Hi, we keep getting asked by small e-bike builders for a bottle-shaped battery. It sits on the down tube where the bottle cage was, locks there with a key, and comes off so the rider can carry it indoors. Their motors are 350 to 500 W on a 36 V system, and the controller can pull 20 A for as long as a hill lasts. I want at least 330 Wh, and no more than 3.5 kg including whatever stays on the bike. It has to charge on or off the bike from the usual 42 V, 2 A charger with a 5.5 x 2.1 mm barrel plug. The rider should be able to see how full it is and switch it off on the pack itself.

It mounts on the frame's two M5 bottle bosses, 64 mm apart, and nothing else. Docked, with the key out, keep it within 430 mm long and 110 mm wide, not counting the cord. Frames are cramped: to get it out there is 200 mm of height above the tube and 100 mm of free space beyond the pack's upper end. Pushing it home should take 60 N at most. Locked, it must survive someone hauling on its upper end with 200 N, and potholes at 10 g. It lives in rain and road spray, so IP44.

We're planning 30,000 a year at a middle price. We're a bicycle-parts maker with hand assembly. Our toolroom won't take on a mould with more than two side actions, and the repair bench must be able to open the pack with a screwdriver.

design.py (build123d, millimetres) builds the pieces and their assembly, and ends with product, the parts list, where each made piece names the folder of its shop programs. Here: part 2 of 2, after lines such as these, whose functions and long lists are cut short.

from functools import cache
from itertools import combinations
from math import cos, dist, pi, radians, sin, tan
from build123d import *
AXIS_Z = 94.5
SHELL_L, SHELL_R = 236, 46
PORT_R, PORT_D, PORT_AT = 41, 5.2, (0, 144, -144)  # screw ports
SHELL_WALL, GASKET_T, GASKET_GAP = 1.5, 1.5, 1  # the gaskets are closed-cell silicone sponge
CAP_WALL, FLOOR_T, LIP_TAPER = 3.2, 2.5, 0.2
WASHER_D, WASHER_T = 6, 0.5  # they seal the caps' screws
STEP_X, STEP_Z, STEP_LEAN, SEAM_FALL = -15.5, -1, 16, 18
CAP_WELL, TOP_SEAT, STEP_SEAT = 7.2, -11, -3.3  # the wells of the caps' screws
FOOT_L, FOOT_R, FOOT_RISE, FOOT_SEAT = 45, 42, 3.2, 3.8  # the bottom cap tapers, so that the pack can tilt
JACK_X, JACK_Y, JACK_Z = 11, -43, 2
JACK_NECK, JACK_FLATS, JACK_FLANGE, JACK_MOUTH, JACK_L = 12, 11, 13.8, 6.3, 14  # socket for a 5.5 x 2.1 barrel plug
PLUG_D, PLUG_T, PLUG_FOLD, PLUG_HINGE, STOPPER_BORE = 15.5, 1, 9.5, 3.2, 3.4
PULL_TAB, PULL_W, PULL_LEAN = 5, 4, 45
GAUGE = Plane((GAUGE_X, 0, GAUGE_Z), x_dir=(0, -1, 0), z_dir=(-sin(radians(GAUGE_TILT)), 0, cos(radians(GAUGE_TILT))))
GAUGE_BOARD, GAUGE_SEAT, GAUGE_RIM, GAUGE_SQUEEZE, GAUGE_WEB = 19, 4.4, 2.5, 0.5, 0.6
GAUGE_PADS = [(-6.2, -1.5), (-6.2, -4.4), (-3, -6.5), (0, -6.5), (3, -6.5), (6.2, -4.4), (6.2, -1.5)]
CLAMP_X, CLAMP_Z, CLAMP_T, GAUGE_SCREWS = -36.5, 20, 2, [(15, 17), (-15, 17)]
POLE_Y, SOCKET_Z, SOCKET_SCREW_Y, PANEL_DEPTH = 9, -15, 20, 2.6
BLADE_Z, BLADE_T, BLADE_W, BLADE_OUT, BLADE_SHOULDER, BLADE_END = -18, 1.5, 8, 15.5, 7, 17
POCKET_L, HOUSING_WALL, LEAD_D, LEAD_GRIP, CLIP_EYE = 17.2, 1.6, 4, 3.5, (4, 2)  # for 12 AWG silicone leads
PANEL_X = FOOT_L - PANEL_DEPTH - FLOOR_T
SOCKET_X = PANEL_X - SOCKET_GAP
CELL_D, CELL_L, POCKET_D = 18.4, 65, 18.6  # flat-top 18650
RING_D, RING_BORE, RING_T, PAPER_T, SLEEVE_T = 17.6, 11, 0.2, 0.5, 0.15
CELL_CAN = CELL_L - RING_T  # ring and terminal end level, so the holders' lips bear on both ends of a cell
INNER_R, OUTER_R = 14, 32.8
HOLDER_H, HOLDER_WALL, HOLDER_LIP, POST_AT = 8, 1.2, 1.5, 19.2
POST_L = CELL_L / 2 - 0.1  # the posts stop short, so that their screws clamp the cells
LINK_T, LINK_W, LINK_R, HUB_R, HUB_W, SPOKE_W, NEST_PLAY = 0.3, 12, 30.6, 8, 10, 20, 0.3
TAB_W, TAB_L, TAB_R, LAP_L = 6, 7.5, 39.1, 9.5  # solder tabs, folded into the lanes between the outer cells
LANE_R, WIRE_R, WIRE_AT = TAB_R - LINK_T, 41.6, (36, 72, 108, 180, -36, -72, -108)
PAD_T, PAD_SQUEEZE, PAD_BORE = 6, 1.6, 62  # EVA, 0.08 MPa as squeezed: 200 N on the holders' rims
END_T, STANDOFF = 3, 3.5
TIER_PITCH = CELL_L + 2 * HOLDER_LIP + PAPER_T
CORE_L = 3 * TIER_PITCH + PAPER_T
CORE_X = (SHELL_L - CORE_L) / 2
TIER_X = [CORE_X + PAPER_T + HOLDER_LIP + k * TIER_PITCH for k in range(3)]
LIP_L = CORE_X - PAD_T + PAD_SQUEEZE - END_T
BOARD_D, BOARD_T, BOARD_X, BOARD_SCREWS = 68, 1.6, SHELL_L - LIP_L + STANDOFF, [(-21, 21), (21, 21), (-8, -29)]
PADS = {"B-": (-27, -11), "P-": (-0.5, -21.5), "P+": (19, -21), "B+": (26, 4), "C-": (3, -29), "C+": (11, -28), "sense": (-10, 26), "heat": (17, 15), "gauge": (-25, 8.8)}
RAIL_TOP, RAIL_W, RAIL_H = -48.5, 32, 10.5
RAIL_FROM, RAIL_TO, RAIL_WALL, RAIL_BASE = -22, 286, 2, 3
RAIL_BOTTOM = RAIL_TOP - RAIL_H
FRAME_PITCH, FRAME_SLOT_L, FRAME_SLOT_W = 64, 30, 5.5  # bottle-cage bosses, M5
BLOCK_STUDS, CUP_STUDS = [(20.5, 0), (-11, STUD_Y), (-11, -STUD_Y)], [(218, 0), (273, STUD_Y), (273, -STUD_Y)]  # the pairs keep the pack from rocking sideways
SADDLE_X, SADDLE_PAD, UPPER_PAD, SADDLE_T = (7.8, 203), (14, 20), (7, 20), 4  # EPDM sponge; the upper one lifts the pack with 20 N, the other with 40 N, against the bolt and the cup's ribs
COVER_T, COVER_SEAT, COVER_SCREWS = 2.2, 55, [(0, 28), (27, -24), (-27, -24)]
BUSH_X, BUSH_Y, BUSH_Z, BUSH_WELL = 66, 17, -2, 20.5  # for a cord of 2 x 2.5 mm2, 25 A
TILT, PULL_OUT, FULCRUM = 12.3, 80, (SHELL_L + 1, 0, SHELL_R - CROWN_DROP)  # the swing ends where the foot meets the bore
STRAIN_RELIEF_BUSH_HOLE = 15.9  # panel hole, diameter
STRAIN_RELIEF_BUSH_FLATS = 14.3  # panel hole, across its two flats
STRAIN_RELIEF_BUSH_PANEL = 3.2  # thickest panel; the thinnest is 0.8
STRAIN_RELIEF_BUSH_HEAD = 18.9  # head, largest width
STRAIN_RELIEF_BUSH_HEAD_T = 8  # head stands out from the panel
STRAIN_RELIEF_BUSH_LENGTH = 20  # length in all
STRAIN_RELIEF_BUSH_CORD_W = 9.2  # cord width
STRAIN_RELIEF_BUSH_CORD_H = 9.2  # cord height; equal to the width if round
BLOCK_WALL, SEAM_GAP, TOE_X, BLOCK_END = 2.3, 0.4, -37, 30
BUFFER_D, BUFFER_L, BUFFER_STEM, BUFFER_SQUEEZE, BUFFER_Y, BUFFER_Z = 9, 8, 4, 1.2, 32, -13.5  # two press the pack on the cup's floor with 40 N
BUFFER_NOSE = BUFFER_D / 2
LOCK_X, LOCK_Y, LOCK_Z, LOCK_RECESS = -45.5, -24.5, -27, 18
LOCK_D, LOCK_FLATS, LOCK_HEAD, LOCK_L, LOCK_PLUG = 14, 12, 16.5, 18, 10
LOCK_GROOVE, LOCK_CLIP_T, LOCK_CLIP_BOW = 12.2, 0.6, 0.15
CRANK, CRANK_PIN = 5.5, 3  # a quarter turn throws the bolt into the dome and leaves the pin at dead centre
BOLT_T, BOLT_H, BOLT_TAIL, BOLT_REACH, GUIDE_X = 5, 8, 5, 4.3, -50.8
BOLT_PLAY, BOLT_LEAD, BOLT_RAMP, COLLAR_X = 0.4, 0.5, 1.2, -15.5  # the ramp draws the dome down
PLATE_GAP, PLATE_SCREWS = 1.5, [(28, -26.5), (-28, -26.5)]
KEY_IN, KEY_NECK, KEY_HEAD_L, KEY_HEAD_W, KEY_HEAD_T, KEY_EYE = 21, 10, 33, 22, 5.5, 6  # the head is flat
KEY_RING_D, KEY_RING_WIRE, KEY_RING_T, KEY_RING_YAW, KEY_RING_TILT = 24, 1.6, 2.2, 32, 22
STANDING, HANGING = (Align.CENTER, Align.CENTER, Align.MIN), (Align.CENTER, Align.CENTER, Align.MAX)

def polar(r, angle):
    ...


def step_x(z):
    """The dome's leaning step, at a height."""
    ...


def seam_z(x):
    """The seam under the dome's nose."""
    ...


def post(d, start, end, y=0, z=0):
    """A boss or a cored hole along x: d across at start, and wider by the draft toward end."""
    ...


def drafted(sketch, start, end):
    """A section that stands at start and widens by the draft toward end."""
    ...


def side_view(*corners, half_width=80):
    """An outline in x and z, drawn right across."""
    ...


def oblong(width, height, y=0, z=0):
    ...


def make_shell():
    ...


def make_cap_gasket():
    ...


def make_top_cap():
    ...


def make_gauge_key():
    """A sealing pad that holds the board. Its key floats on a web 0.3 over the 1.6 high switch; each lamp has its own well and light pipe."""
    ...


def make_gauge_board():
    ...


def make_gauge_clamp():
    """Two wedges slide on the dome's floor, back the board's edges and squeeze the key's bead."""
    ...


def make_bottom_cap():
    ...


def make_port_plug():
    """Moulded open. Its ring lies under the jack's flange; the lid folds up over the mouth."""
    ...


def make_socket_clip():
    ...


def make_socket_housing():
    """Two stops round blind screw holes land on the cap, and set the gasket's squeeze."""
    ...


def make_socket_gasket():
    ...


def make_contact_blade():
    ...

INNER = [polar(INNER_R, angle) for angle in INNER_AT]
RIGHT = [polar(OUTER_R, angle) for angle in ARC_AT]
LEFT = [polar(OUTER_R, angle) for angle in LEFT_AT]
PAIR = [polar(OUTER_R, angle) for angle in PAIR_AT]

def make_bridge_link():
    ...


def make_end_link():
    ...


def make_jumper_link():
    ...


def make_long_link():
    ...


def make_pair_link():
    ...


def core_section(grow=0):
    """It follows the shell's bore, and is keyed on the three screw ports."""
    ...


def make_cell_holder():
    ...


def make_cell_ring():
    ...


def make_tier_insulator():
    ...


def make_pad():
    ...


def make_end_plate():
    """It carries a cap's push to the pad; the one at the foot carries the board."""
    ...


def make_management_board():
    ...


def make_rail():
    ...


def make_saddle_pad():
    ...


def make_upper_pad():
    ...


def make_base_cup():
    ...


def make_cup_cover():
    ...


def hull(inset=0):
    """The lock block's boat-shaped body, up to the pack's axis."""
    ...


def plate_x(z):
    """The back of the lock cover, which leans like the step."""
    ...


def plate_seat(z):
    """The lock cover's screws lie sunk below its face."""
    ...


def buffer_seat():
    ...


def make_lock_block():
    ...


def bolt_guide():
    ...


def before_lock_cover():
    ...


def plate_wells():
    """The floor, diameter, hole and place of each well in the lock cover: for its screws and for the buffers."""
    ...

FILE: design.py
@cache
def make_lock_cover():
    top = seam_z(STEP_X - 4) - SEAM_GAP - BLOCK_WALL - 0.2
    with BuildPart() as cover:
        add(hull(BLOCK_WALL + 0.8))
        add(side_view((plate_x(top), top), (plate_x(top) + BLOCK_WALL, top), (plate_x(-50) + BLOCK_WALL, -50), (plate_x(-50), -50)), mode=Mode.INTERSECT)
        for floor, d, hole, y, z in plate_wells():
            add(post(d + 2.6, floor - 2, 0, y, z) - before_lock_cover())
            add([post(d, floor, 0, y, z), post(hole, floor - 2, 0, y, z)], mode=Mode.SUBTRACT)
        add(drafted(oblong(BOLT_T + 4.4, BOLT_H + 4.4, 0, LOCK_Z), COLLAR_X, 0) - before_lock_cover())  # the collar carries the bolt when the pack is pulled
        add(bolt_guide(), mode=Mode.SUBTRACT)
    return cover.part


def make_buffer():
    """55 Shore A. Its round nose rides up the dome's step; its barb snaps through the lock cover."""
    stem = BUFFER_STEM / 2
    with BuildPart() as buffer:
        with BuildSketch(Plane.XZ):
            with BuildLine():
                Polyline((0, BUFFER_L), (0, -4.5), (stem - 0.5, -4.5), (stem + 0.7, -2.5), (stem + 0.7, -2), (stem, -2), (stem, 0), (BUFFER_NOSE, 0), (BUFFER_NOSE, BUFFER_L - BUFFER_NOSE))
                RadiusArc((0, BUFFER_L), (BUFFER_NOSE, BUFFER_L - BUFFER_NOSE), BUFFER_NOSE)
            make_face()
        revolve()
    return buffer.part


def make_bolt():
    """Its origin lies on the lock's axis when it is thrown; the crank pin runs in its slot."""
    tip = [step_x(LOCK_Z + z) + BOLT_REACH - LOCK_X for z in (BOLT_RAMP - BOLT_H / 2, BOLT_H / 2)]
    head, stop = CRANK_PIN / 2 + 3, COLLAR_X - LOCK_X - 0.6
    with BuildPart() as bolt:
        with BuildSketch() as flat:
            Polygon((CRANK, -BOLT_H / 2), (tip[0] - 2, -BOLT_H / 2), (tip[0], BOLT_RAMP - BOLT_H / 2), (tip[1], BOLT_H / 2), (CRANK, BOLT_H / 2), align=None)
            chamfer(flat.vertices().sort_by_distance((tip[1], BOLT_H / 2, 0))[0], BOLT_LEAD)
            with Locations((CRANK, 0)):
                Rectangle(CRANK - GUIDE_X + LOCK_X + 7.5, BOLT_TAIL, align=(Align.MAX, Align.CENTER))
            with Locations((stop, BOLT_H / 2)):
                Rectangle(4, 3, align=(Align.MAX, Align.CENTER))
            with Locations((CRANK, -CRANK / 2)):
                RectangleRounded(2 * head, CRANK + 2 * head, 1.5)
                SlotCenterToCenter(CRANK + 0.8, CRANK_PIN + 0.3, rotation=90, mode=Mode.SUBTRACT)
        extrude(amount=BOLT_T / 2, both=True)
    return bolt.part


# ---------------------------------------------------------------- bought parts

def turned(*profile):
    """A round part about z, from the radii and heights of its outline."""
    with BuildPart() as part:
        with BuildSketch(Plane.XZ):
            Polygon(*profile, align=None)
        revolve()
    return part.part


def nut(flats, bore, start, height):
    with BuildPart() as part:
        with BuildSketch(Plane.XY.offset(start)):
            RegularPolygon(flats / 2, 6, major_radius=False)
            Circle(bore / 2, mode=Mode.SUBTRACT)
        extrude(amount=-height)
    return part.part


def make_cell():
    r = CELL_D / 2
    return turned((0, 0), (r - 0.4, 0), (r, 0.5), (r, CELL_CAN - 0.5), (r - 0.4, CELL_CAN), (4, CELL_CAN), (4, CELL_L), (0, CELL_L))


def make_tapping_screw(d, length):
    return turned((0, -length), (0.1 * d, -length), (d / 2, 0.8 * d - length), (d / 2, 0), (0.95 * d, 0), (0.95 * d, 0.48 * d), (0.62 * d, 0.83 * d), (0, 0.83 * d))


def make_rail_screw():
    return turned((0, -8), (1.6, -8), (2, -7.6), (2, -2.48), (4.48, 0), (0, 0))


def make_sealing_washer():
    return turned((1.5, 0), (WASHER_D / 2, 0), (WASHER_D / 2, WASHER_T), (1.5, WASHER_T))


def make_insert():
    return turned((2, -6), (2.5, -6), (2.5, 0), (2, 0))


def make_thermistor():
    return turned((0, 0), (0.7, 0), (1.25, 1), (1.25, 4), (0.9, 6), (0, 6))


def make_sleeve():
    with BuildPart() as sleeve:
        with BuildSketch():
            add(core_section(SLEEVE_T))
            add(core_section(), mode=Mode.SUBTRACT)
        extrude(amount=CORE_L)
    return sleeve.part


def make_jack_body():
    with BuildPart() as body:
        Cylinder(JACK_NECK / 2, JACK_L, align=HANGING)
        Box(JACK_NECK, JACK_FLATS, 2 * JACK_L, mode=Mode.INTERSECT)
        Cylinder(JACK_FLANGE / 2, 2, align=STANDING)
        chamfer(body.edges().group_by(Axis.Z)[-1], 0.5)
        with Locations((0, 0, 2)):
            Hole(JACK_MOUTH / 2, 10)
    return body.part


def make_jack_contacts():
    with BuildPart() as metal:
        with Locations((0, 0, -8)):
            Cylinder(1, 9, align=STANDING)
        fillet(metal.edges().group_by(Axis.Z)[-1], 0.6)
        with Locations((0, 0, -JACK_L), (0, -4, -JACK_L)):  # solder tags
            Box(2.2, 0.4, 4.5, align=HANGING)
    return metal.part


def make_strain_relief_bush_bushing():
    tail, corner = STRAIN_RELIEF_BUSH_LENGTH - STRAIN_RELIEF_BUSH_HEAD_T, min(STRAIN_RELIEF_BUSH_CORD_W, STRAIN_RELIEF_BUSH_CORD_H) / 2 - 0.01
    with BuildPart() as bushing:
        Cylinder(STRAIN_RELIEF_BUSH_HOLE / 2 - 0.1, STRAIN_RELIEF_BUSH_PANEL + 0.1, align=(Align.CENTER, Align.CENTER, Align.MAX))
        with Locations((0, 0, -tail)):
            Cone(STRAIN_RELIEF_BUSH_HOLE / 2 - 0.9, STRAIN_RELIEF_BUSH_HOLE / 2 + 0.5, tail - STRAIN_RELIEF_BUSH_PANEL - 0.1, align=(Align.CENTER, Align.CENTER, Align.MIN))  # snaps behind the panel
        Box(2 * STRAIN_RELIEF_BUSH_HOLE, STRAIN_RELIEF_BUSH_FLATS - 0.2, 2 * STRAIN_RELIEF_BUSH_LENGTH, mode=Mode.INTERSECT)
        with BuildSketch():
            Circle(STRAIN_RELIEF_BUSH_HEAD / 2)
            Rectangle(STRAIN_RELIEF_BUSH_HEAD, STRAIN_RELIEF_BUSH_FLATS + 2.4, mode=Mode.INTERSECT)
        extrude(amount=STRAIN_RELIEF_BUSH_HEAD_T)
        fillet(bushing.faces().sort_by(Axis.Z)[-1].edges(), 0.8)
        with BuildSketch(Plane.XY.offset(-tail)):
            RectangleRounded(STRAIN_RELIEF_BUSH_CORD_W, STRAIN_RELIEF_BUSH_CORD_H, corner)
        extrude(amount=STRAIN_RELIEF_BUSH_LENGTH, mode=Mode.SUBTRACT)
        for y, z in ((0.5, -tail), (-0.5, -0.35 * tail), (0.5, 0.4 * STRAIN_RELIEF_BUSH_HEAD_T)):
            with BuildSketch(Plane.XY.offset(z)):
                with Locations((0, y)):
                    RectangleRounded(STRAIN_RELIEF_BUSH_CORD_W, STRAIN_RELIEF_BUSH_CORD_H, corner)
            extrude(amount=0.4 * tail, mode=Mode.SUBTRACT)  # what stays between are the ridges that bend and grip the cord
        with Locations((0, 0, -tail)):
            Box(2 * STRAIN_RELIEF_BUSH_HOLE, 0.3, tail, align=(Align.CENTER, Align.CENTER, Align.MIN), mode=Mode.SUBTRACT)  # split between the halves
        with Locations((0, 0, 0)):
            Box(STRAIN_RELIEF_BUSH_HEAD, 0.3, STRAIN_RELIEF_BUSH_HEAD_T, align=(Align.MAX, Align.CENTER, Align.MIN), mode=Mode.SUBTRACT)  # the other side of the head is the hinge
    return bushing.part


def make_lock_barrel():
    with BuildPart() as barrel:
        Cylinder(LOCK_D / 2, LOCK_L, align=HANGING)
        Box(LOCK_FLATS, LOCK_D, 2 * LOCK_L, mode=Mode.INTERSECT)
        Cylinder(LOCK_HEAD / 2, 2, align=STANDING)
        chamfer(barrel.edges().group_by(Axis.Z)[-1], 0.8)
        Hole(LOCK_PLUG / 2 + 0.05)
        with BuildSketch(Plane.XY.offset(LOCK_CLIP_BOW - FLOOR_T - LOCK_CLIP_T)):  # groove for the clip
            Circle(LOCK_D)
            Circle(LOCK_GROOVE / 2, mode=Mode.SUBTRACT)
        extrude(amount=LOCK_CLIP_T + 0.1, mode=Mode.SUBTRACT)
    return barrel.part


def make_lock_clip():
    """A bowed fork. It is pushed home by its tail, through the block's open back, and draws the barrel's head against the wall."""
    with BuildPart() as clip:
        with BuildSketch(Plane.XY.offset(LOCK_CLIP_BOW - FLOOR_T)):
            with Locations((3, 0)):
                RectangleRounded(14, 16, 1.5)
            Circle(LOCK_GROOVE / 2 + 0.05, mode=Mode.SUBTRACT)
            Rectangle(10, LOCK_GROOVE - 0.8, align=(Align.MAX, Align.CENTER), mode=Mode.SUBTRACT)
        extrude(amount=-LOCK_CLIP_T)
        with Locations((10, 0, LOCK_CLIP_BOW - FLOOR_T)):
            Box(LOCK_CLIP_T, 10, 4, align=(Align.MAX, Align.CENTER, Align.MAX))
    return clip.part


def make_lock_plug():
    with BuildPart() as plug:
        with Locations((0, 0, 2)):
            Cylinder(LOCK_PLUG / 2, LOCK_L + 2.2, align=HANGING)
        with BuildSketch(Plane.XY.offset(-LOCK_L - 0.2)):
            Circle(CRANK + CRANK_PIN / 2)
            Rectangle(LOCK_PLUG, 20, align=(Align.CENTER, Align.MAX), mode=Mode.INTERSECT)
            Circle(LOCK_PLUG / 2)
        extrude(amount=-3)
        with Locations((0, -CRANK, -LOCK_L - 3.2)):
            Cylinder(CRANK_PIN / 2, BOLT_T, align=HANGING)
        with Locations((0, 0, 2)):
            Box(6.7, 2.15, 2 * KEY_IN + 0.4, mode=Mode.SUBTRACT)  # keyway
    return plug.part


def make_key_blade():
    with BuildPart() as blade:
        with BuildSketch(Plane.XZ) as flat:
            Rectangle(6.5, KEY_IN, align=(Align.CENTER, Align.MAX))
            chamfer(flat.vertices().group_by(Axis.Y)[0], 2.2)
            Rectangle(8.5, KEY_NECK, align=(Align.CENTER, Align.MIN))
            with Locations([(3.25 + lift, -3.5 - 2.8 * k) for k, lift in enumerate((0.6, 0.1, 0.8, 0.2, 0.5))]):  # cuts for the wafers
                RegularPolygon(1.5, 4, mode=Mode.SUBTRACT)
        extrude(amount=1, both=True)
    return blade.part

def make_key_head():
    half, end = KEY_HEAD_W / 2, KEY_NECK + KEY_HEAD_L
    with BuildPart() as head:
        with BuildSketch(Plane.XZ) as flat:
            Polygon((-6, KEY_NECK), (6, KEY_NECK), (6, KEY_NECK + 4), (half, KEY_NECK + 11), (half, end), (-half, end), (-half, KEY_NECK + 11), (-6, KEY_NECK + 4), align=None)
            fillet(flat.vertices().filter_by(lambda v: abs(v.X) > 7), 7)
            with Locations((0, end - KEY_EYE)):
                SlotOverall(15, 6.5, mode=Mode.SUBTRACT)
        extrude(amount=KEY_HEAD_T / 2, both=True)
        fillet(head.faces().filter_by(Axis.Y).edges(), 1.2)
    return head.part


def make_key_ring():
    with BuildPart() as ring:
        with BuildSketch(Plane.XZ):
            with Locations(((KEY_RING_D - KEY_RING_WIRE) / 2, 0)):
                with GridLocations(0, KEY_RING_T / 2 - 0.05, 1, 2):
                    RectangleRounded(KEY_RING_WIRE, KEY_RING_T / 2 + 0.05, 0.5)
        revolve()
    return ring.part


# ---------------------------------------------------------------- assembly

HOME = Pos(0, 0, AXIS_Z)
FOOT = HOME * Pos(SHELL_L, 0, 0)


def facing(way, x, y=0, z=0):
    """A part whose z points along the pack, one way or the other, and whose y stays up."""
    return HOME * Plane((x, y, z), x_dir=(0, way, 0), z_dir=(way, 0, 0)).location


def sideways(x, y, z):
    """A part whose z points out of the lock side."""
    return HOME * Pos(x, y, z) * Rot(X=90)


def point(x, y, z):
    return [x, y, z + AXIS_Z]


def named(piece, first, last=None):
    return [f"{piece}-{k}" for k in range(first, (last or first) + 1)]


# Series order: left arc, middle and right arc of tier 1; the pairs of tiers 1 and 2 in parallel; tier 2 backward; tier 3.
CELLS = [(tier, at, way * (-1) ** tier) for tier in range(3) for group, way in ((LEFT, 1), (INNER, -1), (RIGHT, 1), (PAIR if tier < 2 else [], -1)) for at in group]
FRONT, BACK = -1, 1
LINKS = {  # tier, face, the cells that it joins
    "End link": [(0, FRONT, LEFT), (2, BACK, RIGHT)],
    "Jumper link": [(1, FRONT, LEFT), (2, FRONT, LEFT)],
    "Bridge link": [(tier, face, INNER + (RIGHT if face == FRONT else LEFT)) for tier in range(3) for face in (FRONT, BACK)],
    "Long link": [(tier, BACK, RIGHT + PAIR) for tier in range(2)],
    "Pair link": [(tier, FRONT, PAIR) for tier in range(2)]}

NODES = [(0, FRONT, -108), (0, BACK, -36), (0, FRONT, 36), (0, BACK, 36), (1, BACK, 36), (1, FRONT, 36), (1, BACK, -36), (2, FRONT, -72), (2, BACK, -36), (2, FRONT, 36), (2, BACK, 108)]
BEADS = [(1, INNER[0], 99), (2, RIGHT[2], 35)]  # tier, cell, side: on the hottest cell and on one of the coldest
BEAD_AT = [(TIER_X[tier] + 30, *map(sum, zip(cell, polar(CELL_D / 2 + 1.25, side)))) for tier, cell, side in BEADS]
GAUGE_BACK = GAUGE.offset(-GAUGE_SEAT - GAUGE_RIM - BOARD_T)
LOCK = sideways(LOCK_X, LOCK_Y, LOCK_Z)
JACK = sideways(SHELL_L + JACK_X, JACK_Y - PLUG_T + 0.15, JACK_Z)
KEY = LOCK * Pos(0, 0, 2)
EYE = KEY_NECK + KEY_HEAD_L - KEY_EYE
RING_MEAN = (KEY_RING_D - KEY_RING_WIRE) / 2
RING = Pos((KEY * Pos(5.2, 0, EYE)).position) * Rot(Z=KEY_RING_YAW) * Rot(X=90 + KEY_RING_TILT) * Pos(-RING_MEAN, 0, 0)
HANG = (RING * Pos(*polar(RING_MEAN, 152), 0)).position
SPARE = Pos(HANG) * Rot(Y=-4) * Rot(Z=80 + KEY_RING_YAW) * Pos(0, 0, -EYE - 0.4)


def on_face(tier, face):
    """The place of a holder or a link, on one end of a tier's cells."""
    return facing(-face, TIER_X[tier] + CELL_L * (face == BACK))


def lead(d, colour, *stations, body="pack"):
    return {"d": d, "finish": f"{colour} rubber", "through": [[body, point(*at), list(way)] for at, way in stations]}


def tab_x(tier, face):
    return TIER_X[tier] + CELL_L * (face == BACK) - face * TAB_L / 2


def in_lane(x, angle):
    return (x, *polar(WIRE_R, angle)), (1, 0, 0)


def off_tab(tier, face, angle):
    x = tab_x(tier, face)
    return ((x, *polar(TAB_R + LINK_T, angle)), (1, *polar(0.6, angle))), in_lane(x + 6, angle)


def to_tab(tier, face, angle):
    x = tab_x(tier, face)
    return in_lane(x - 6, angle), ((x, *polar(TAB_R + LINK_T, angle)), (1, *polar(-0.6, angle)))


def to_board(angle, pad, dy=0, dz=0):
    """From a lane between the cells, over the board's edge and down on a pad."""
    (y, z), (lane_y, lane_z) = (PADS[pad][0] + dy, PADS[pad][1] + dz), polar(WIRE_R, angle)
    return in_lane(BOARD_X, angle), ((BOARD_X + 11, (y + lane_y) / 2, (z + lane_z) / 2), (0, y - lane_y, z - lane_z)), ((BOARD_X + BOARD_T, y, z), (-1, 0, 0))


def from_board(pad):
    return (BOARD_X + BOARD_T, *PADS[pad]), (1, 0, 0)


def wiring():
    clip_x, blade_x = SHELL_L + SOCKET_X - POCKET_L, SHELL_L + FOOT_L + (BLADE_SHOULDER + BLADE_END) / 2
    bush_x, tags = SHELL_L + BUSH_X, JACK_Y + JACK_L + 3
    cables = [
        lead(LEAD_D, "black", *off_tab(0, FRONT, -108), *to_board(-108, "B-")),
        lead(LEAD_D, "red", *off_tab(2, BACK, 108), *to_board(108, "B+")),
        lead(3, "blue", *off_tab(0, FRONT, 180), *to_tab(1, BACK, 180)),  # 16 AWG, for two cells' share
        lead(LEAD_D, "blue", *off_tab(1, FRONT, -72), *to_tab(2, FRONT, -72)),
        lead(STRAIN_RELIEF_BUSH_CORD_W, "black", ((bush_x - 12, BUSH_Y, BUSH_Z), (1, 0, 0)), ((bush_x + 8, BUSH_Y, BUSH_Z), (1, 0, 0)), ((bush_x + 18, BUSH_Y + 22, BUSH_Z - 8), (0, 1, -0.4)), ((bush_x + 10, BUSH_Y + 60, BUSH_Z - 25), (-0.4, 1, -0.4)), body="cradle")]
    for side, colour, pole, tag in ((1, "red", "+", 0), (-1, "black", "-", -4)):
        cables += [
            lead(LEAD_D, colour, from_board("P" + pole), ((clip_x - 4, side * POLE_Y, SOCKET_Z), (1, 0, 0)), ((clip_x, side * POLE_Y, SOCKET_Z), (1, 0, 0))),
            lead(2, colour, from_board("C" + pole), ((SHELL_L + JACK_X, tags, JACK_Z + tag), (0, -1, 0))),
            lead(3.6, colour, ((blade_x, side * POLE_Y, BLADE_Z), (0, -side, 0)), ((bush_x - 15, 3 + side * 3, -6), (0, 1, 1)), ((bush_x - 12, BUSH_Y + side * 1.8, BUSH_Z), (1, 0, 0)), body="cradle")]
    for k, (tier, face, angle) in enumerate(NODES):
        lane = angle - 3.5 + 1.5 * sum(other == angle for *_, other in NODES[:k])
        cables.append(lead(1, "white", off_tab(tier, face, angle)[0], in_lane(tab_x(tier, face) + 6, lane), *to_board(lane, "sense", 2 * k)))
    for k in range(4):
        x, y, z = BEAD_AT[k // 2]
        cables.append(lead(0.8, "black", ((x + 6, y, z + k % 2 - 0.5), (1, 0, 0)), ((x + 12, *polar(max(y + 4, OUTER_R), 72)), (1, *polar(1, 72))), in_lane(x + 20, 72), *to_board(76 - k, "heat", 2 * k)))
    for k, at in enumerate(GAUGE_PADS):
        cables.append(lead(0.8, "grey", (tuple(GAUGE_BACK.from_local_coords(at)), tuple(-GAUGE.z_dir)), ((CLAMP_X, k - 3, 9), (1, 0, 0)), in_lane(0, 72 - 0.7 * k), *to_board(72 - 0.7 * k, "gauge", 0, -1.25 * k)))
    return cables


def put(copies, way=None, travel=60):
    return {"put": copies, **({"from": way, "travel": travel} if way else {})}


TOPWARD, FOOTWARD, UP, DOWN, NEAR, FAR = [-1, 0, 0], [1, 0, 0], [0, 0, 1], [0, 0, -1], [0, -1, 0], [0, 1, 0]


def tier_steps(tier):
    cells = [(k + 1, way) for k, (row, _, way) in enumerate(CELLS) if row == tier]
    steps = [put([f"Cell-{k}" for k, _ in cells])]
    steps += [put(named("Thermistor", n + 1), FOOTWARD) for n, bead in enumerate(BEADS) if bead[0] == tier]
    for k, face in enumerate((FRONT, BACK)):
        steps += [put([f"Cell ring-{n}" for n, way in cells if way == face], [face, 0, 0], 10), put(named("Cell holder", 2 * tier + k + 1), [face, 0, 0])]
    for k, face in enumerate((FRONT, BACK)):
        links = [f"{kind}-{n + 1}" for kind, rows in LINKS.items() for n, row in enumerate(rows) if row[:2] == (tier, face)]
        steps += [put(named("Holder screw", 2 * tier + k + 1), [face, 0, 0]), put(links, [face, 0, 0], 10)]
    return {"group": f"tier {tier + 1}", "steps": steps}


if __name__ == "__main__":
    cell, cell_ring, holder, pad, gasket, insulator = make_cell(), make_cell_ring(), make_cell_holder(), make_pad(), make_cap_gasket(), make_tier_insulator()
    clip, blade, key_blade, key_head = make_socket_clip(), make_contact_blade(), make_key_blade(), make_key_head()
    screw_9, screw_13, screw_19, screw_22 = [make_tapping_screw(2.9, length) for length in (9.5, 13, 19, 22)]
    screw_small, washer, end_plate, saddle, buffer = make_tapping_screw(2.2, 6.5), make_sealing_washer(), make_end_plate(), make_saddle_pad(), make_buffer()
    end_link, jumper_link, bridge_link, long_link, pair_link = make_end_link(), make_jumper_link(), make_bridge_link(), make_long_link(), make_pair_link()
    stud_places = [HOME * Location((*at, RAIL_BOTTOM), (180, 0, 0)) for at in BLOCK_STUDS + CUP_STUDS]
    cap_seats = [facing(-1, STEP_SEAT if angle else TOP_SEAT, *polar(PORT_R, angle)) for angle in PORT_AT] + [facing(1, SHELL_L + FOOT_SEAT, *polar(PORT_R, angle)) for angle in PORT_AT]
    cell_places = [facing(way, TIER_X[tier] + (way < 0) * CELL_L, *at) for tier, at, way in CELLS]
    holder_places = [on_face(tier, face) for tier in range(3) for face in (FRONT, BACK)]
    assembly = Compound(children=[
        HOME * make_rail(),  # Rail-1
        HOME * Pos(SADDLE_X[0], 0, RAIL_TOP) * make_upper_pad(),  # Upper pad-1
        HOME * Pos(SADDLE_X[1], 0, RAIL_TOP) * saddle,  # Saddle pad-1
        FOOT * make_base_cup(),  # Base cup-1
        FOOT * make_cup_cover(),  # Cup cover-1
        *[FOOT * Location((FOOT_L, side * POLE_Y, BLADE_Z), (90, 0, 0)) * blade for side in (1, -1)],  # Contact blade
        facing(1, SHELL_L + BUSH_X, BUSH_Y, BUSH_Z) * make_strain_relief_bush_bushing(),  # Cable bush-1
        *[facing(1, SHELL_L + COVER_SEAT + 2, *at) * screw_9 for at in COVER_SCREWS],  # Cover screw
        HOME * make_lock_block(),  # Lock block-1
        HOME * make_lock_cover(),  # Lock cover-1
        *[facing(1, buffer_seat(), side * BUFFER_Y, BUFFER_Z) * buffer for side in (1, -1)],  # Buffer
        *[facing(1, plate_seat(z), y, z) * screw_9 for y, z in PLATE_SCREWS],  # Cover screw
        *[place * Pos(0, 0, -RAIL_BASE) * make_insert() for place in stud_places],  # Insert
        *[place * make_rail_screw() for place in stud_places],  # Rail screw
        LOCK * make_lock_barrel(),  # Lock barrel-1
        LOCK * make_lock_plug(),  # Lock plug-1
        LOCK * make_lock_clip(),  # Lock clip-1
        sideways(LOCK_X - CRANK, 0, LOCK_Z) * make_bolt(),  # Bolt-1
        *[place * key_blade for place in (KEY, SPARE)],  # Key blade
        *[place * key_head for place in (KEY, SPARE)],  # Key head
        RING * make_key_ring(),  # Key ring-1
        HOME * make_shell(),  # Shell-1
        HOME * make_top_cap(),  # Top cap-1
        FOOT * make_bottom_cap(),  # Bottom cap-1
        *[facing(1, x) * gasket for x in (-GASKET_GAP / 2, SHELL_L + GASKET_GAP / 2)],  # Cap gasket
        *[place * washer for place in cap_seats],  # Sealing washer
        cap_seats[0] * Pos(0, 0, WASHER_T) * screw_22,  # Crown screw-1
        *[place * Pos(0, 0, WASHER_T) * screw_19 for place in cap_seats[1:]],  # Cap screw
        HOME * GAUGE.offset(-GAUGE_SEAT).location * make_gauge_key(),  # Gauge key-1
        HOME * GAUGE_BACK.location * make_gauge_board(),  # Gauge board-1
        HOME * make_gauge_clamp(),  # Gauge clamp-1
        *[facing(1, CLAMP_X + CLAMP_T, *at) * screw_small for at in GAUGE_SCREWS],  # Board screw
        sideways(SHELL_L + JACK_X, JACK_Y, JACK_Z) * make_port_plug(),  # Port plug-1
        JACK * make_jack_body(),  # Jack body-1
        JACK * make_jack_contacts(),  # Jack contacts-1
        sideways(SHELL_L + JACK_X, JACK_Y, JACK_Z) * nut(14, JACK_NECK, -FLOOR_T, 3),  # Jack nut-1
        FOOT * Pos(SOCKET_X, 0, SOCKET_Z) * make_socket_housing(),  # Socket housing-1
        facing(1, SHELL_L + SOCKET_X, 0, SOCKET_Z) * make_socket_gasket(),  # Socket gasket-1
        *[FOOT * Pos(SOCKET_X - POCKET_L, side * POLE_Y, SOCKET_Z) * clip for side in (1, -1)],  # Socket clip
        *[facing(1, SHELL_L + PANEL_X + FLOOR_T, side * SOCKET_SCREW_Y, SOCKET_Z) * screw_9 for side in (1, -1)],  # Socket screw
        *[place * cell for place in cell_places],  # Cell
        *[place * Pos(0, 0, CELL_CAN) * cell_ring for place in cell_places],  # Cell ring
        *[place * holder for place in holder_places],  # Cell holder
        *[place * Location((POST_AT, 0, POST_L - 3), (180, 0, 0)) * screw_13 for place in holder_places],  # Holder screw
        *[on_face(*row[:2]) * end_link for row in LINKS["End link"]],  # End link
        *[on_face(*row[:2]) * jumper_link for row in LINKS["Jumper link"]],  # Jumper link
        *[on_face(*row[:2]) * bridge_link for row in LINKS["Bridge link"]],  # Bridge link
        *[on_face(*row[:2]) * long_link for row in LINKS["Long link"]],  # Long link
        *[place * pair_link for place in (on_face(0, FRONT), facing(-1, TIER_X[1] - LINK_T))],  # Pair link
        *[facing(1, CORE_X + k * TIER_PITCH) * insulator for k in range(4)],  # Tier insulator
        *[facing(1, *at) * make_thermistor() for at in BEAD_AT],  # Thermistor
        facing(1, CORE_X) * make_sleeve(),  # Sleeve-1
        *[facing(1, x) * pad for x in (CORE_X - PAD_T, CORE_X + CORE_L)],  # Pad
        *[facing(way, x) * end_plate for way, x in ((-1, LIP_L + END_T), (1, SHELL_L - LIP_L - END_T))],  # End plate
        facing(1, BOARD_X) * make_management_board(),  # Management board-1
        *[facing(1, BOARD_X + BOARD_T, *at) * screw_small for at in BOARD_SCREWS],  # Board screw
    ])

    def made(name, material, finish, **more):
        return {name: {"folder": name.lower().replace(" ", "_"), "material": material, "finish": finish, **more}}

    BLACK, SILVER = "#1e1e22 plastic", "aluminium"
    CYLINDER = "wafer lock cylinder 14 x 18, grooved for a clip, with crank pin, quarter turn"
    KEYS = "key for the lock cylinder, with moulded head"
    SOCKET = "DC barrel socket, panel 5.5 x 2.1, M12, 48 V 5 A"
    pieces = {
        **made("Shell", "aluminium 6063-T6", SILVER), **made("Rail", "aluminium 6063-T6", SILVER),
        **made("Top cap", "PC-ABS V0", BLACK), **made("Bottom cap", "PC-ABS V0", BLACK),
        **made("Cell holder", "PC-ABS V0", BLACK), **made("Socket housing", "PC-ABS V0", BLACK),
        **made("Base cup", "PC-ABS V0", BLACK), **made("Cup cover", "PC-ABS V0", BLACK),
        **made("Lock block", "PC-ABS V0", BLACK), **made("Lock cover", "PC-ABS V0", BLACK),
        **made("Cap gasket", "foam", "black foam"), **made("Saddle pad", "foam", "black foam"), **made("Upper pad", "foam", "black foam"),
        **made("Port plug", "rubber EPDM", "black rubber"), **made("Buffer", "rubber EPDM", "black rubber"),
        **made("Gauge key", "silicone", "smoked clear"), **made("Gauge clamp", "PC-ABS V0", BLACK),
        **made("Cell ring", "card", "card"), **made("Tier insulator", "card", "card"),
        **made("Pad", "foam", "black foam"), **made("Socket gasket", "foam", "black foam"), **made("End plate", "PC-ABS V0", BLACK),
        **{name: row for kind in LINKS for name, row in made(kind, "steel DC01", "nickel").items()},
        **made("Socket clip", "phosphor bronze", "silver", flexible=True), **made("Contact blade", "brass C260", "silver"),
        **made("Bolt", "sintered stainless steel", "stainless steel"),
        **made("Management board", "FR4", "green plastic"), **made("Gauge board", "FR4", "green plastic"),
        "Cell": {"bought": "lithium-ion cell 18650, flat top, 3.6 V 2600 mAh, high-drain, 25 mOhm", "material": "steel, nickel-plated", "finish": "#d884b0 plastic", "grams": 45},
        "Thermistor": {"bought": "NTC thermistor 10k, epoxy bead with leads", "material": "epoxy", "finish": "black plastic", "grams": 0.2},
        "Sleeve": {"bought": "PVC heat-shrink sleeve, 160 flat x 0.15", "material": "PVC", "finish": "blue plastic", "grams": 12, "flexible": True},
        "Jack body": {"bought": SOCKET, "material": "pa6, glass-filled", "finish": "black plastic", "grams": 2,
                      "threads": [{"male": True, "d": JACK_NECK, "pitch": 1, "from": [0, 0, -JACK_L], "to": [0, 0, 0]}]},
        "Jack contacts": {"bought": SOCKET, "material": "brass, nickel-plated", "finish": "nickel", "grams": 0.3},
        "Jack nut": {"bought": SOCKET, "material": "brass, nickel-plated", "finish": "nickel", "grams": 1.5,
                     "threads": [{"male": False, "d": JACK_NECK, "pitch": 1, "from": [0, 0, -FLOOR_T - 3], "to": [0, 0, -FLOOR_T]}]},
        "Lock barrel": {"bought": CYLINDER, "material": "zinc die-cast", "finish": "#2c2c30 paint", "grams": 10},
        "Lock plug": {"bought": CYLINDER, "material": "zinc die-cast", "finish": "chrome", "grams": 12},
        "Lock clip": {"bought": "bowed retaining clip for a 14 mm lock cylinder", "material": "stainless spring steel 301", "finish": "stainless steel", "grams": 0.6, "flexible": True},
        "Key blade": {"bought": KEYS, "material": "brass, nickel-plated", "finish": "nickel", "grams": 3.2},
        "Key head": {"bought": KEYS, "material": "ABS", "finish": BLACK, "grams": 3},
        "Key ring": {"bought": "two-turn key ring, 24 outside, wire 1.6 x 1.1", "material": "spring steel, nickel plated", "finish": "nickel", "grams": 2.1},
        "Cable bush": {"bought": "strain relief bushing, hole 15.9 x 14.3, round cord 9.2", "material": "pa6", "finish": "black plastic", "grams": 3},
        "Crown screw": {"bought": "TAPPING 2.9x22", "finish": "blackened steel"}, "Cap screw": {"bought": "TAPPING 2.9x19"}, "Holder screw": {"bought": "TAPPING 2.9x13"},
        "Cover screw": {"bought": "TAPPING 2.9x9.5"}, "Socket screw": {"bought": "TAPPING 2.9x9.5"}, "Board screw": {"bought": "TAPPING 2.2x6.5"},
        "Sealing washer": {"bought": "nylon sealing washer 3 x 6 x 0.5", "material": "pa6", "finish": "black plastic", "grams": 0.01},
        "Insert": {"bought": "INSERT M4x6"}, "Rail screw": {"bought": "ISO10642 M4x8"}}  # rail screws and the jack's nut go in with thread locker

    counts = {"Shell": 1, "Top cap": 1, "Bottom cap": 1, "Cap gasket": 2, "Crown screw": 1, "Cap screw": 5, "Gauge key": 1, "Gauge board": 1, "Gauge clamp": 1, "Board screw": 5,
              "Port plug": 1, "Jack body": 1, "Jack contacts": 1, "Jack nut": 1, "Socket housing": 1, "Socket clip": 2, "Socket screw": 2,
              "Cell": len(CELLS), "Cell ring": len(CELLS), "Cell holder": 6, "Holder screw": 6, **{kind: len(rows) for kind, rows in LINKS.items()},
              "Tier insulator": 4, "Thermistor": 2, "Sleeve": 1, "Pad": 2, "End plate": 2, "Management board": 1, "Sealing washer": 6, "Socket gasket": 1}
    welds = [[f"{kind}-{n + 1}", f"Cell-{k + 1}", "weld"] for kind, rows in LINKS.items() for n, (tier, _, group) in enumerate(rows)
             for k, (row, at, _) in enumerate(CELLS) if row == tier and at in group]
    beads = [k + 1 for k, (tier, at, _) in enumerate(CELLS) if (tier, at) in [bead[:2] for bead in BEADS]]
    lock_at, way_out = point(LOCK_X, LOCK_Y, LOCK_Z), [-cos(radians(TILT)), 0, sin(radians(TILT))]

    product = {
        "name": "Bottle-style e-bike battery, 36 V 10.4 Ah, with cradle",
        "yearly": 30000,
        "part_of": "electric bicycle",
        "stands": False,
        "mounted": ["Rail-1"],  # by the bicycle's two M5 screws
        "pieces": pieces,
        "bodies": {"cradle": ["Rail-1"], "pack": [copy for piece, count in counts.items() for copy in named(piece, 1, count)],
                   "plug": ["Lock plug-1"], "bolt": ["Bolt-1"], "key": ["Key blade-1", "Key head-1"], "ring": ["Key ring-1"], "spare key": ["Key blade-2", "Key head-2"]},

        # The links are spot-welded; rings and saddle pads are self-adhesive.
        "joins": [*welds, ["Pair link-2", "Long link-1", "solder"], *[[f"Cell ring-{k}", f"Cell-{k}", "glue"] for k in range(1, len(CELLS) + 1)],
                  *[[f"Thermistor-{n + 1}", f"Cell-{k}", "glue"] for n, k in enumerate(beads)],
                  ["Cable bush-1", "Cup cover-1", "snap"], ["Lock clip-1", "Lock barrel-1", "snap"],
                  *[[copy, "Lock cover-1", "snap"] for copy in named("Buffer", 1, 2)], *[[copy, "Rail-1", "glue"] for copy in ("Upper pad-1", "Saddle pad-1")],
                  *[[f"Insert-{k}", "Lock block-1" if k < 4 else "Base cup-1", "press"] for k in range(1, 7)]],  # knurled, and melted in
        "joints": [  # the gauge key also gives 0.5 under a finger, and closes its switch
            # 0 is open, 90 is locked; the cylinder's wafers hold it there once the key is out.
            {"name": "lock", "type": "hinge", "on": "cradle", "moves": "plug", "at": lock_at, "axis": NEAR, "range": [0, 90], "holds_by": ["Lock plug-1", "Lock barrel-1"]},
            {"name": "bolt", "type": "slide", "on": "cradle", "moves": "bolt", "at": point(LOCK_X, 0, LOCK_Z), "axis": FOOTWARD, "range": [0, CRANK]},
            {"name": "key", "type": "slide", "on": "plug", "moves": "key", "at": lock_at, "axis": NEAR, "range": [0, KEY_IN + 3], "comes_out": True},
            # Ring and spare key dangle every way
            {"name": "ring", "type": "hinge", "on": "key", "moves": "ring", "at": list((RING * Pos(RING_MEAN, 0, 0)).position), "axis": list(RING.y_axis.direction), "slack": True},
            {"name": "spare", "type": "hinge", "on": "ring", "moves": "spare key", "at": list(RING.position), "axis": list(RING.z_axis.direction), "slack": True},
            # The pack swings up, then pulls out. Docked, the buffers' friction keeps it there, and with the lock at 90 the bolt holds it down
            {"name": "dock", "type": "turn-slide", "on": "cradle", "moves": "pack", "at": point(*FULCRUM), "axis": way_out, "about": FAR,
             "range": {"turn": [0, TILT], "slide": [0, PULL_OUT]}, "after": {"dock.turn": TILT}, "comes_out": True, "holds_by": "hand"}],
        "loops": [{"between": ["bolt", "plug"], "type": "slot", "at": point(LOCK_X, 0, LOCK_Z - CRANK), "axis": NEAR, "along": UP}],
        "limbs": [{"name": "port", "of": "Port plug-1", "box": [[-PLUG_D, -PLUG_FOLD - 2 - PULL_TAB, PLUG_HINGE], [PLUG_D, 0, 2 * PLUG_D]],
                   "at": point(SHELL_L + JACK_X, JACK_Y - PLUG_HINGE, JACK_Z - PLUG_FOLD), "axis": TOPWARD, "range": [0, 90]}],
        "bends": [["Socket clip-1", "Contact blade-1"], ["Socket clip-2", "Contact blade-2"], ["Buffer-1", "Top cap-1"], ["Buffer-2", "Top cap-1"]],
        "cables": wiring(),  # soldered into the board before it is screwed down, then to the tabs, which are taped over; those to the caps have 80 of slack
        "order": [
            *[tier_steps(tier) for tier in range(3)],
            {"group": "core", "steps": [put(["Tier insulator-1"]),
                                        *[put([copy], FOOTWARD, 80) for k in (1, 2, 3) for copy in (f"@tier {k}", f"Tier insulator-{k + 1}")],
                                        put(["Sleeve-1"], TOPWARD, 220),  # then shrunk, with rods that form its grooves
                                        put(["Pad-1"], TOPWARD), put(["Pad-2"], FOOTWARD)]},
            {"group": "board", "steps": [put(["End plate-2"]), put(["Management board-1"], FOOTWARD), put(named("Board screw", 3, 5), FOOTWARD)]},
            {"group": "dome", "steps": [put(["Top cap-1"]), *[{"put": [copy], "path": [list(GAUGE.z_dir * -5), [75, 0, 0]]} for copy in ("Gauge key-1", "Gauge board-1")],
                                        put(["Gauge clamp-1"], FOOTWARD, 70), put(named("Board screw", 1, 2), FOOTWARD), put(["Cap gasket-1"], FOOTWARD, 20)]},
            {"group": "socket", "steps": [put(["Socket housing-1"]), put(named("Socket clip", 1, 2), FOOTWARD, 25), put(["Socket gasket-1"], FOOTWARD, 10)]},
            {"group": "foot", "steps": [put(["Bottom cap-1"]), put(["@socket"], TOPWARD), put(named("Socket screw", 1, 2), FOOTWARD, 20),
                                        put(["Port plug-1"], NEAR, 20), put(["Jack body-1", "Jack contacts-1"], NEAR, 45), put(["Jack nut-1"], FAR, 20),
                                        put(["Cap gasket-2"], TOPWARD, 20)]},
            {"group": "pack", "steps": [put(["Shell-1"]), put(["@core"], FOOTWARD, 240), put(["End plate-1"], TOPWARD, 30), put(["@dome"], TOPWARD, 30),
                                        put(named("Sealing washer", 1, 3), TOPWARD, 80), put(["Crown screw-1", *named("Cap screw", 1, 2)], TOPWARD, 80),
                                        put(["@board"], FOOTWARD, 30), put(["@foot"], FOOTWARD, 50),
                                        put(named("Sealing washer", 4, 6), FOOTWARD), put(named("Cap screw", 3, 5), FOOTWARD)]},
            {"group": "cup", "steps": [put(["Base cup-1"]), put(named("Insert", 4, 6), DOWN, 15), put(named("Contact blade", 1, 2), FOOTWARD), put(["Cup cover-1"], FOOTWARD, 40),
                                       put(named("Cover screw", 1, 3), FOOTWARD, 40), put(["Cable bush-1"], FOOTWARD, 30)]},
            {"group": "block", "steps": [put(["Lock block-1"]), put(named("Insert", 1, 3), DOWN, 15), put(["Bolt-1"], FOOTWARD, 95), put(["Lock barrel-1", "Lock plug-1"], NEAR),
                                         put(["Lock clip-1"], FOOTWARD, 90), put(["Lock cover-1"], FOOTWARD), put(named("Cover screw", 4, 5), FOOTWARD), put(named("Buffer", 1, 2), FOOTWARD)]},
            {"group": "keys", "steps": [put(named("Key blade", 1, 2) + named("Key head", 1, 2)), {"put": ["Key ring-1"], "in_place": "threaded"}]},
            put(["Rail-1"]), put(["@cup"], UP, 30), put(["@block"], UP, 30), put(named("Rail screw", 1, 6), DOWN, 15), put(["Upper pad-1", "Saddle pad-1"], UP, 20),
            put(["@keys"], NEAR, 40),
            {"put": ["@pack"], "turn": {"at": point(*FULCRUM), "axis": FAR, "angle": TILT}, "from": way_out, "travel": PULL_OUT}],
        "carries": [{"on": ["Shell-1"], "newtons": 250}],  # the pack's weight at 10 g
        "spec": {"size": [390, None, None], "grams": 2900, "volts": 36, "watts": 720, "ip": 44, "mates": [["Rail-1", f"holes {FRAME_PITCH}"]],
                 "work": [{"drive": "lock", "by": "finger", "out": "bolt", "travel": CRANK, "newtons": 50}],
                 "loads": [{"on": "Bolt-1", "newtons": 300, "way": UP, "at": point(step_x(LOCK_Z) - PLATE_GAP, 0, LOCK_Z)}]},  # a hand's pull on the locked pack
        "show": [{"move": {"port": 90}, "seconds": 0.6}, {"move": {"lock": 90, "ring": -12, "spare": -85}, "seconds": 0.7}, {"light": True, "seconds": 0.7},
                 {"move": {"lock": 0, "ring": 0, "spare": 0}, "seconds": 0.7}, {"move": {"dock.turn": TILT}, "seconds": 0.7}, {"move": {"dock.slide": PULL_OUT}, "seconds": 0.8},
                 {"move": {"dock.slide": 0}, "seconds": 0.8}, {"move": {"dock.turn": 0}, "seconds": 0.7}, {"move": {"port": 0}, "seconds": 0.6}],
    }
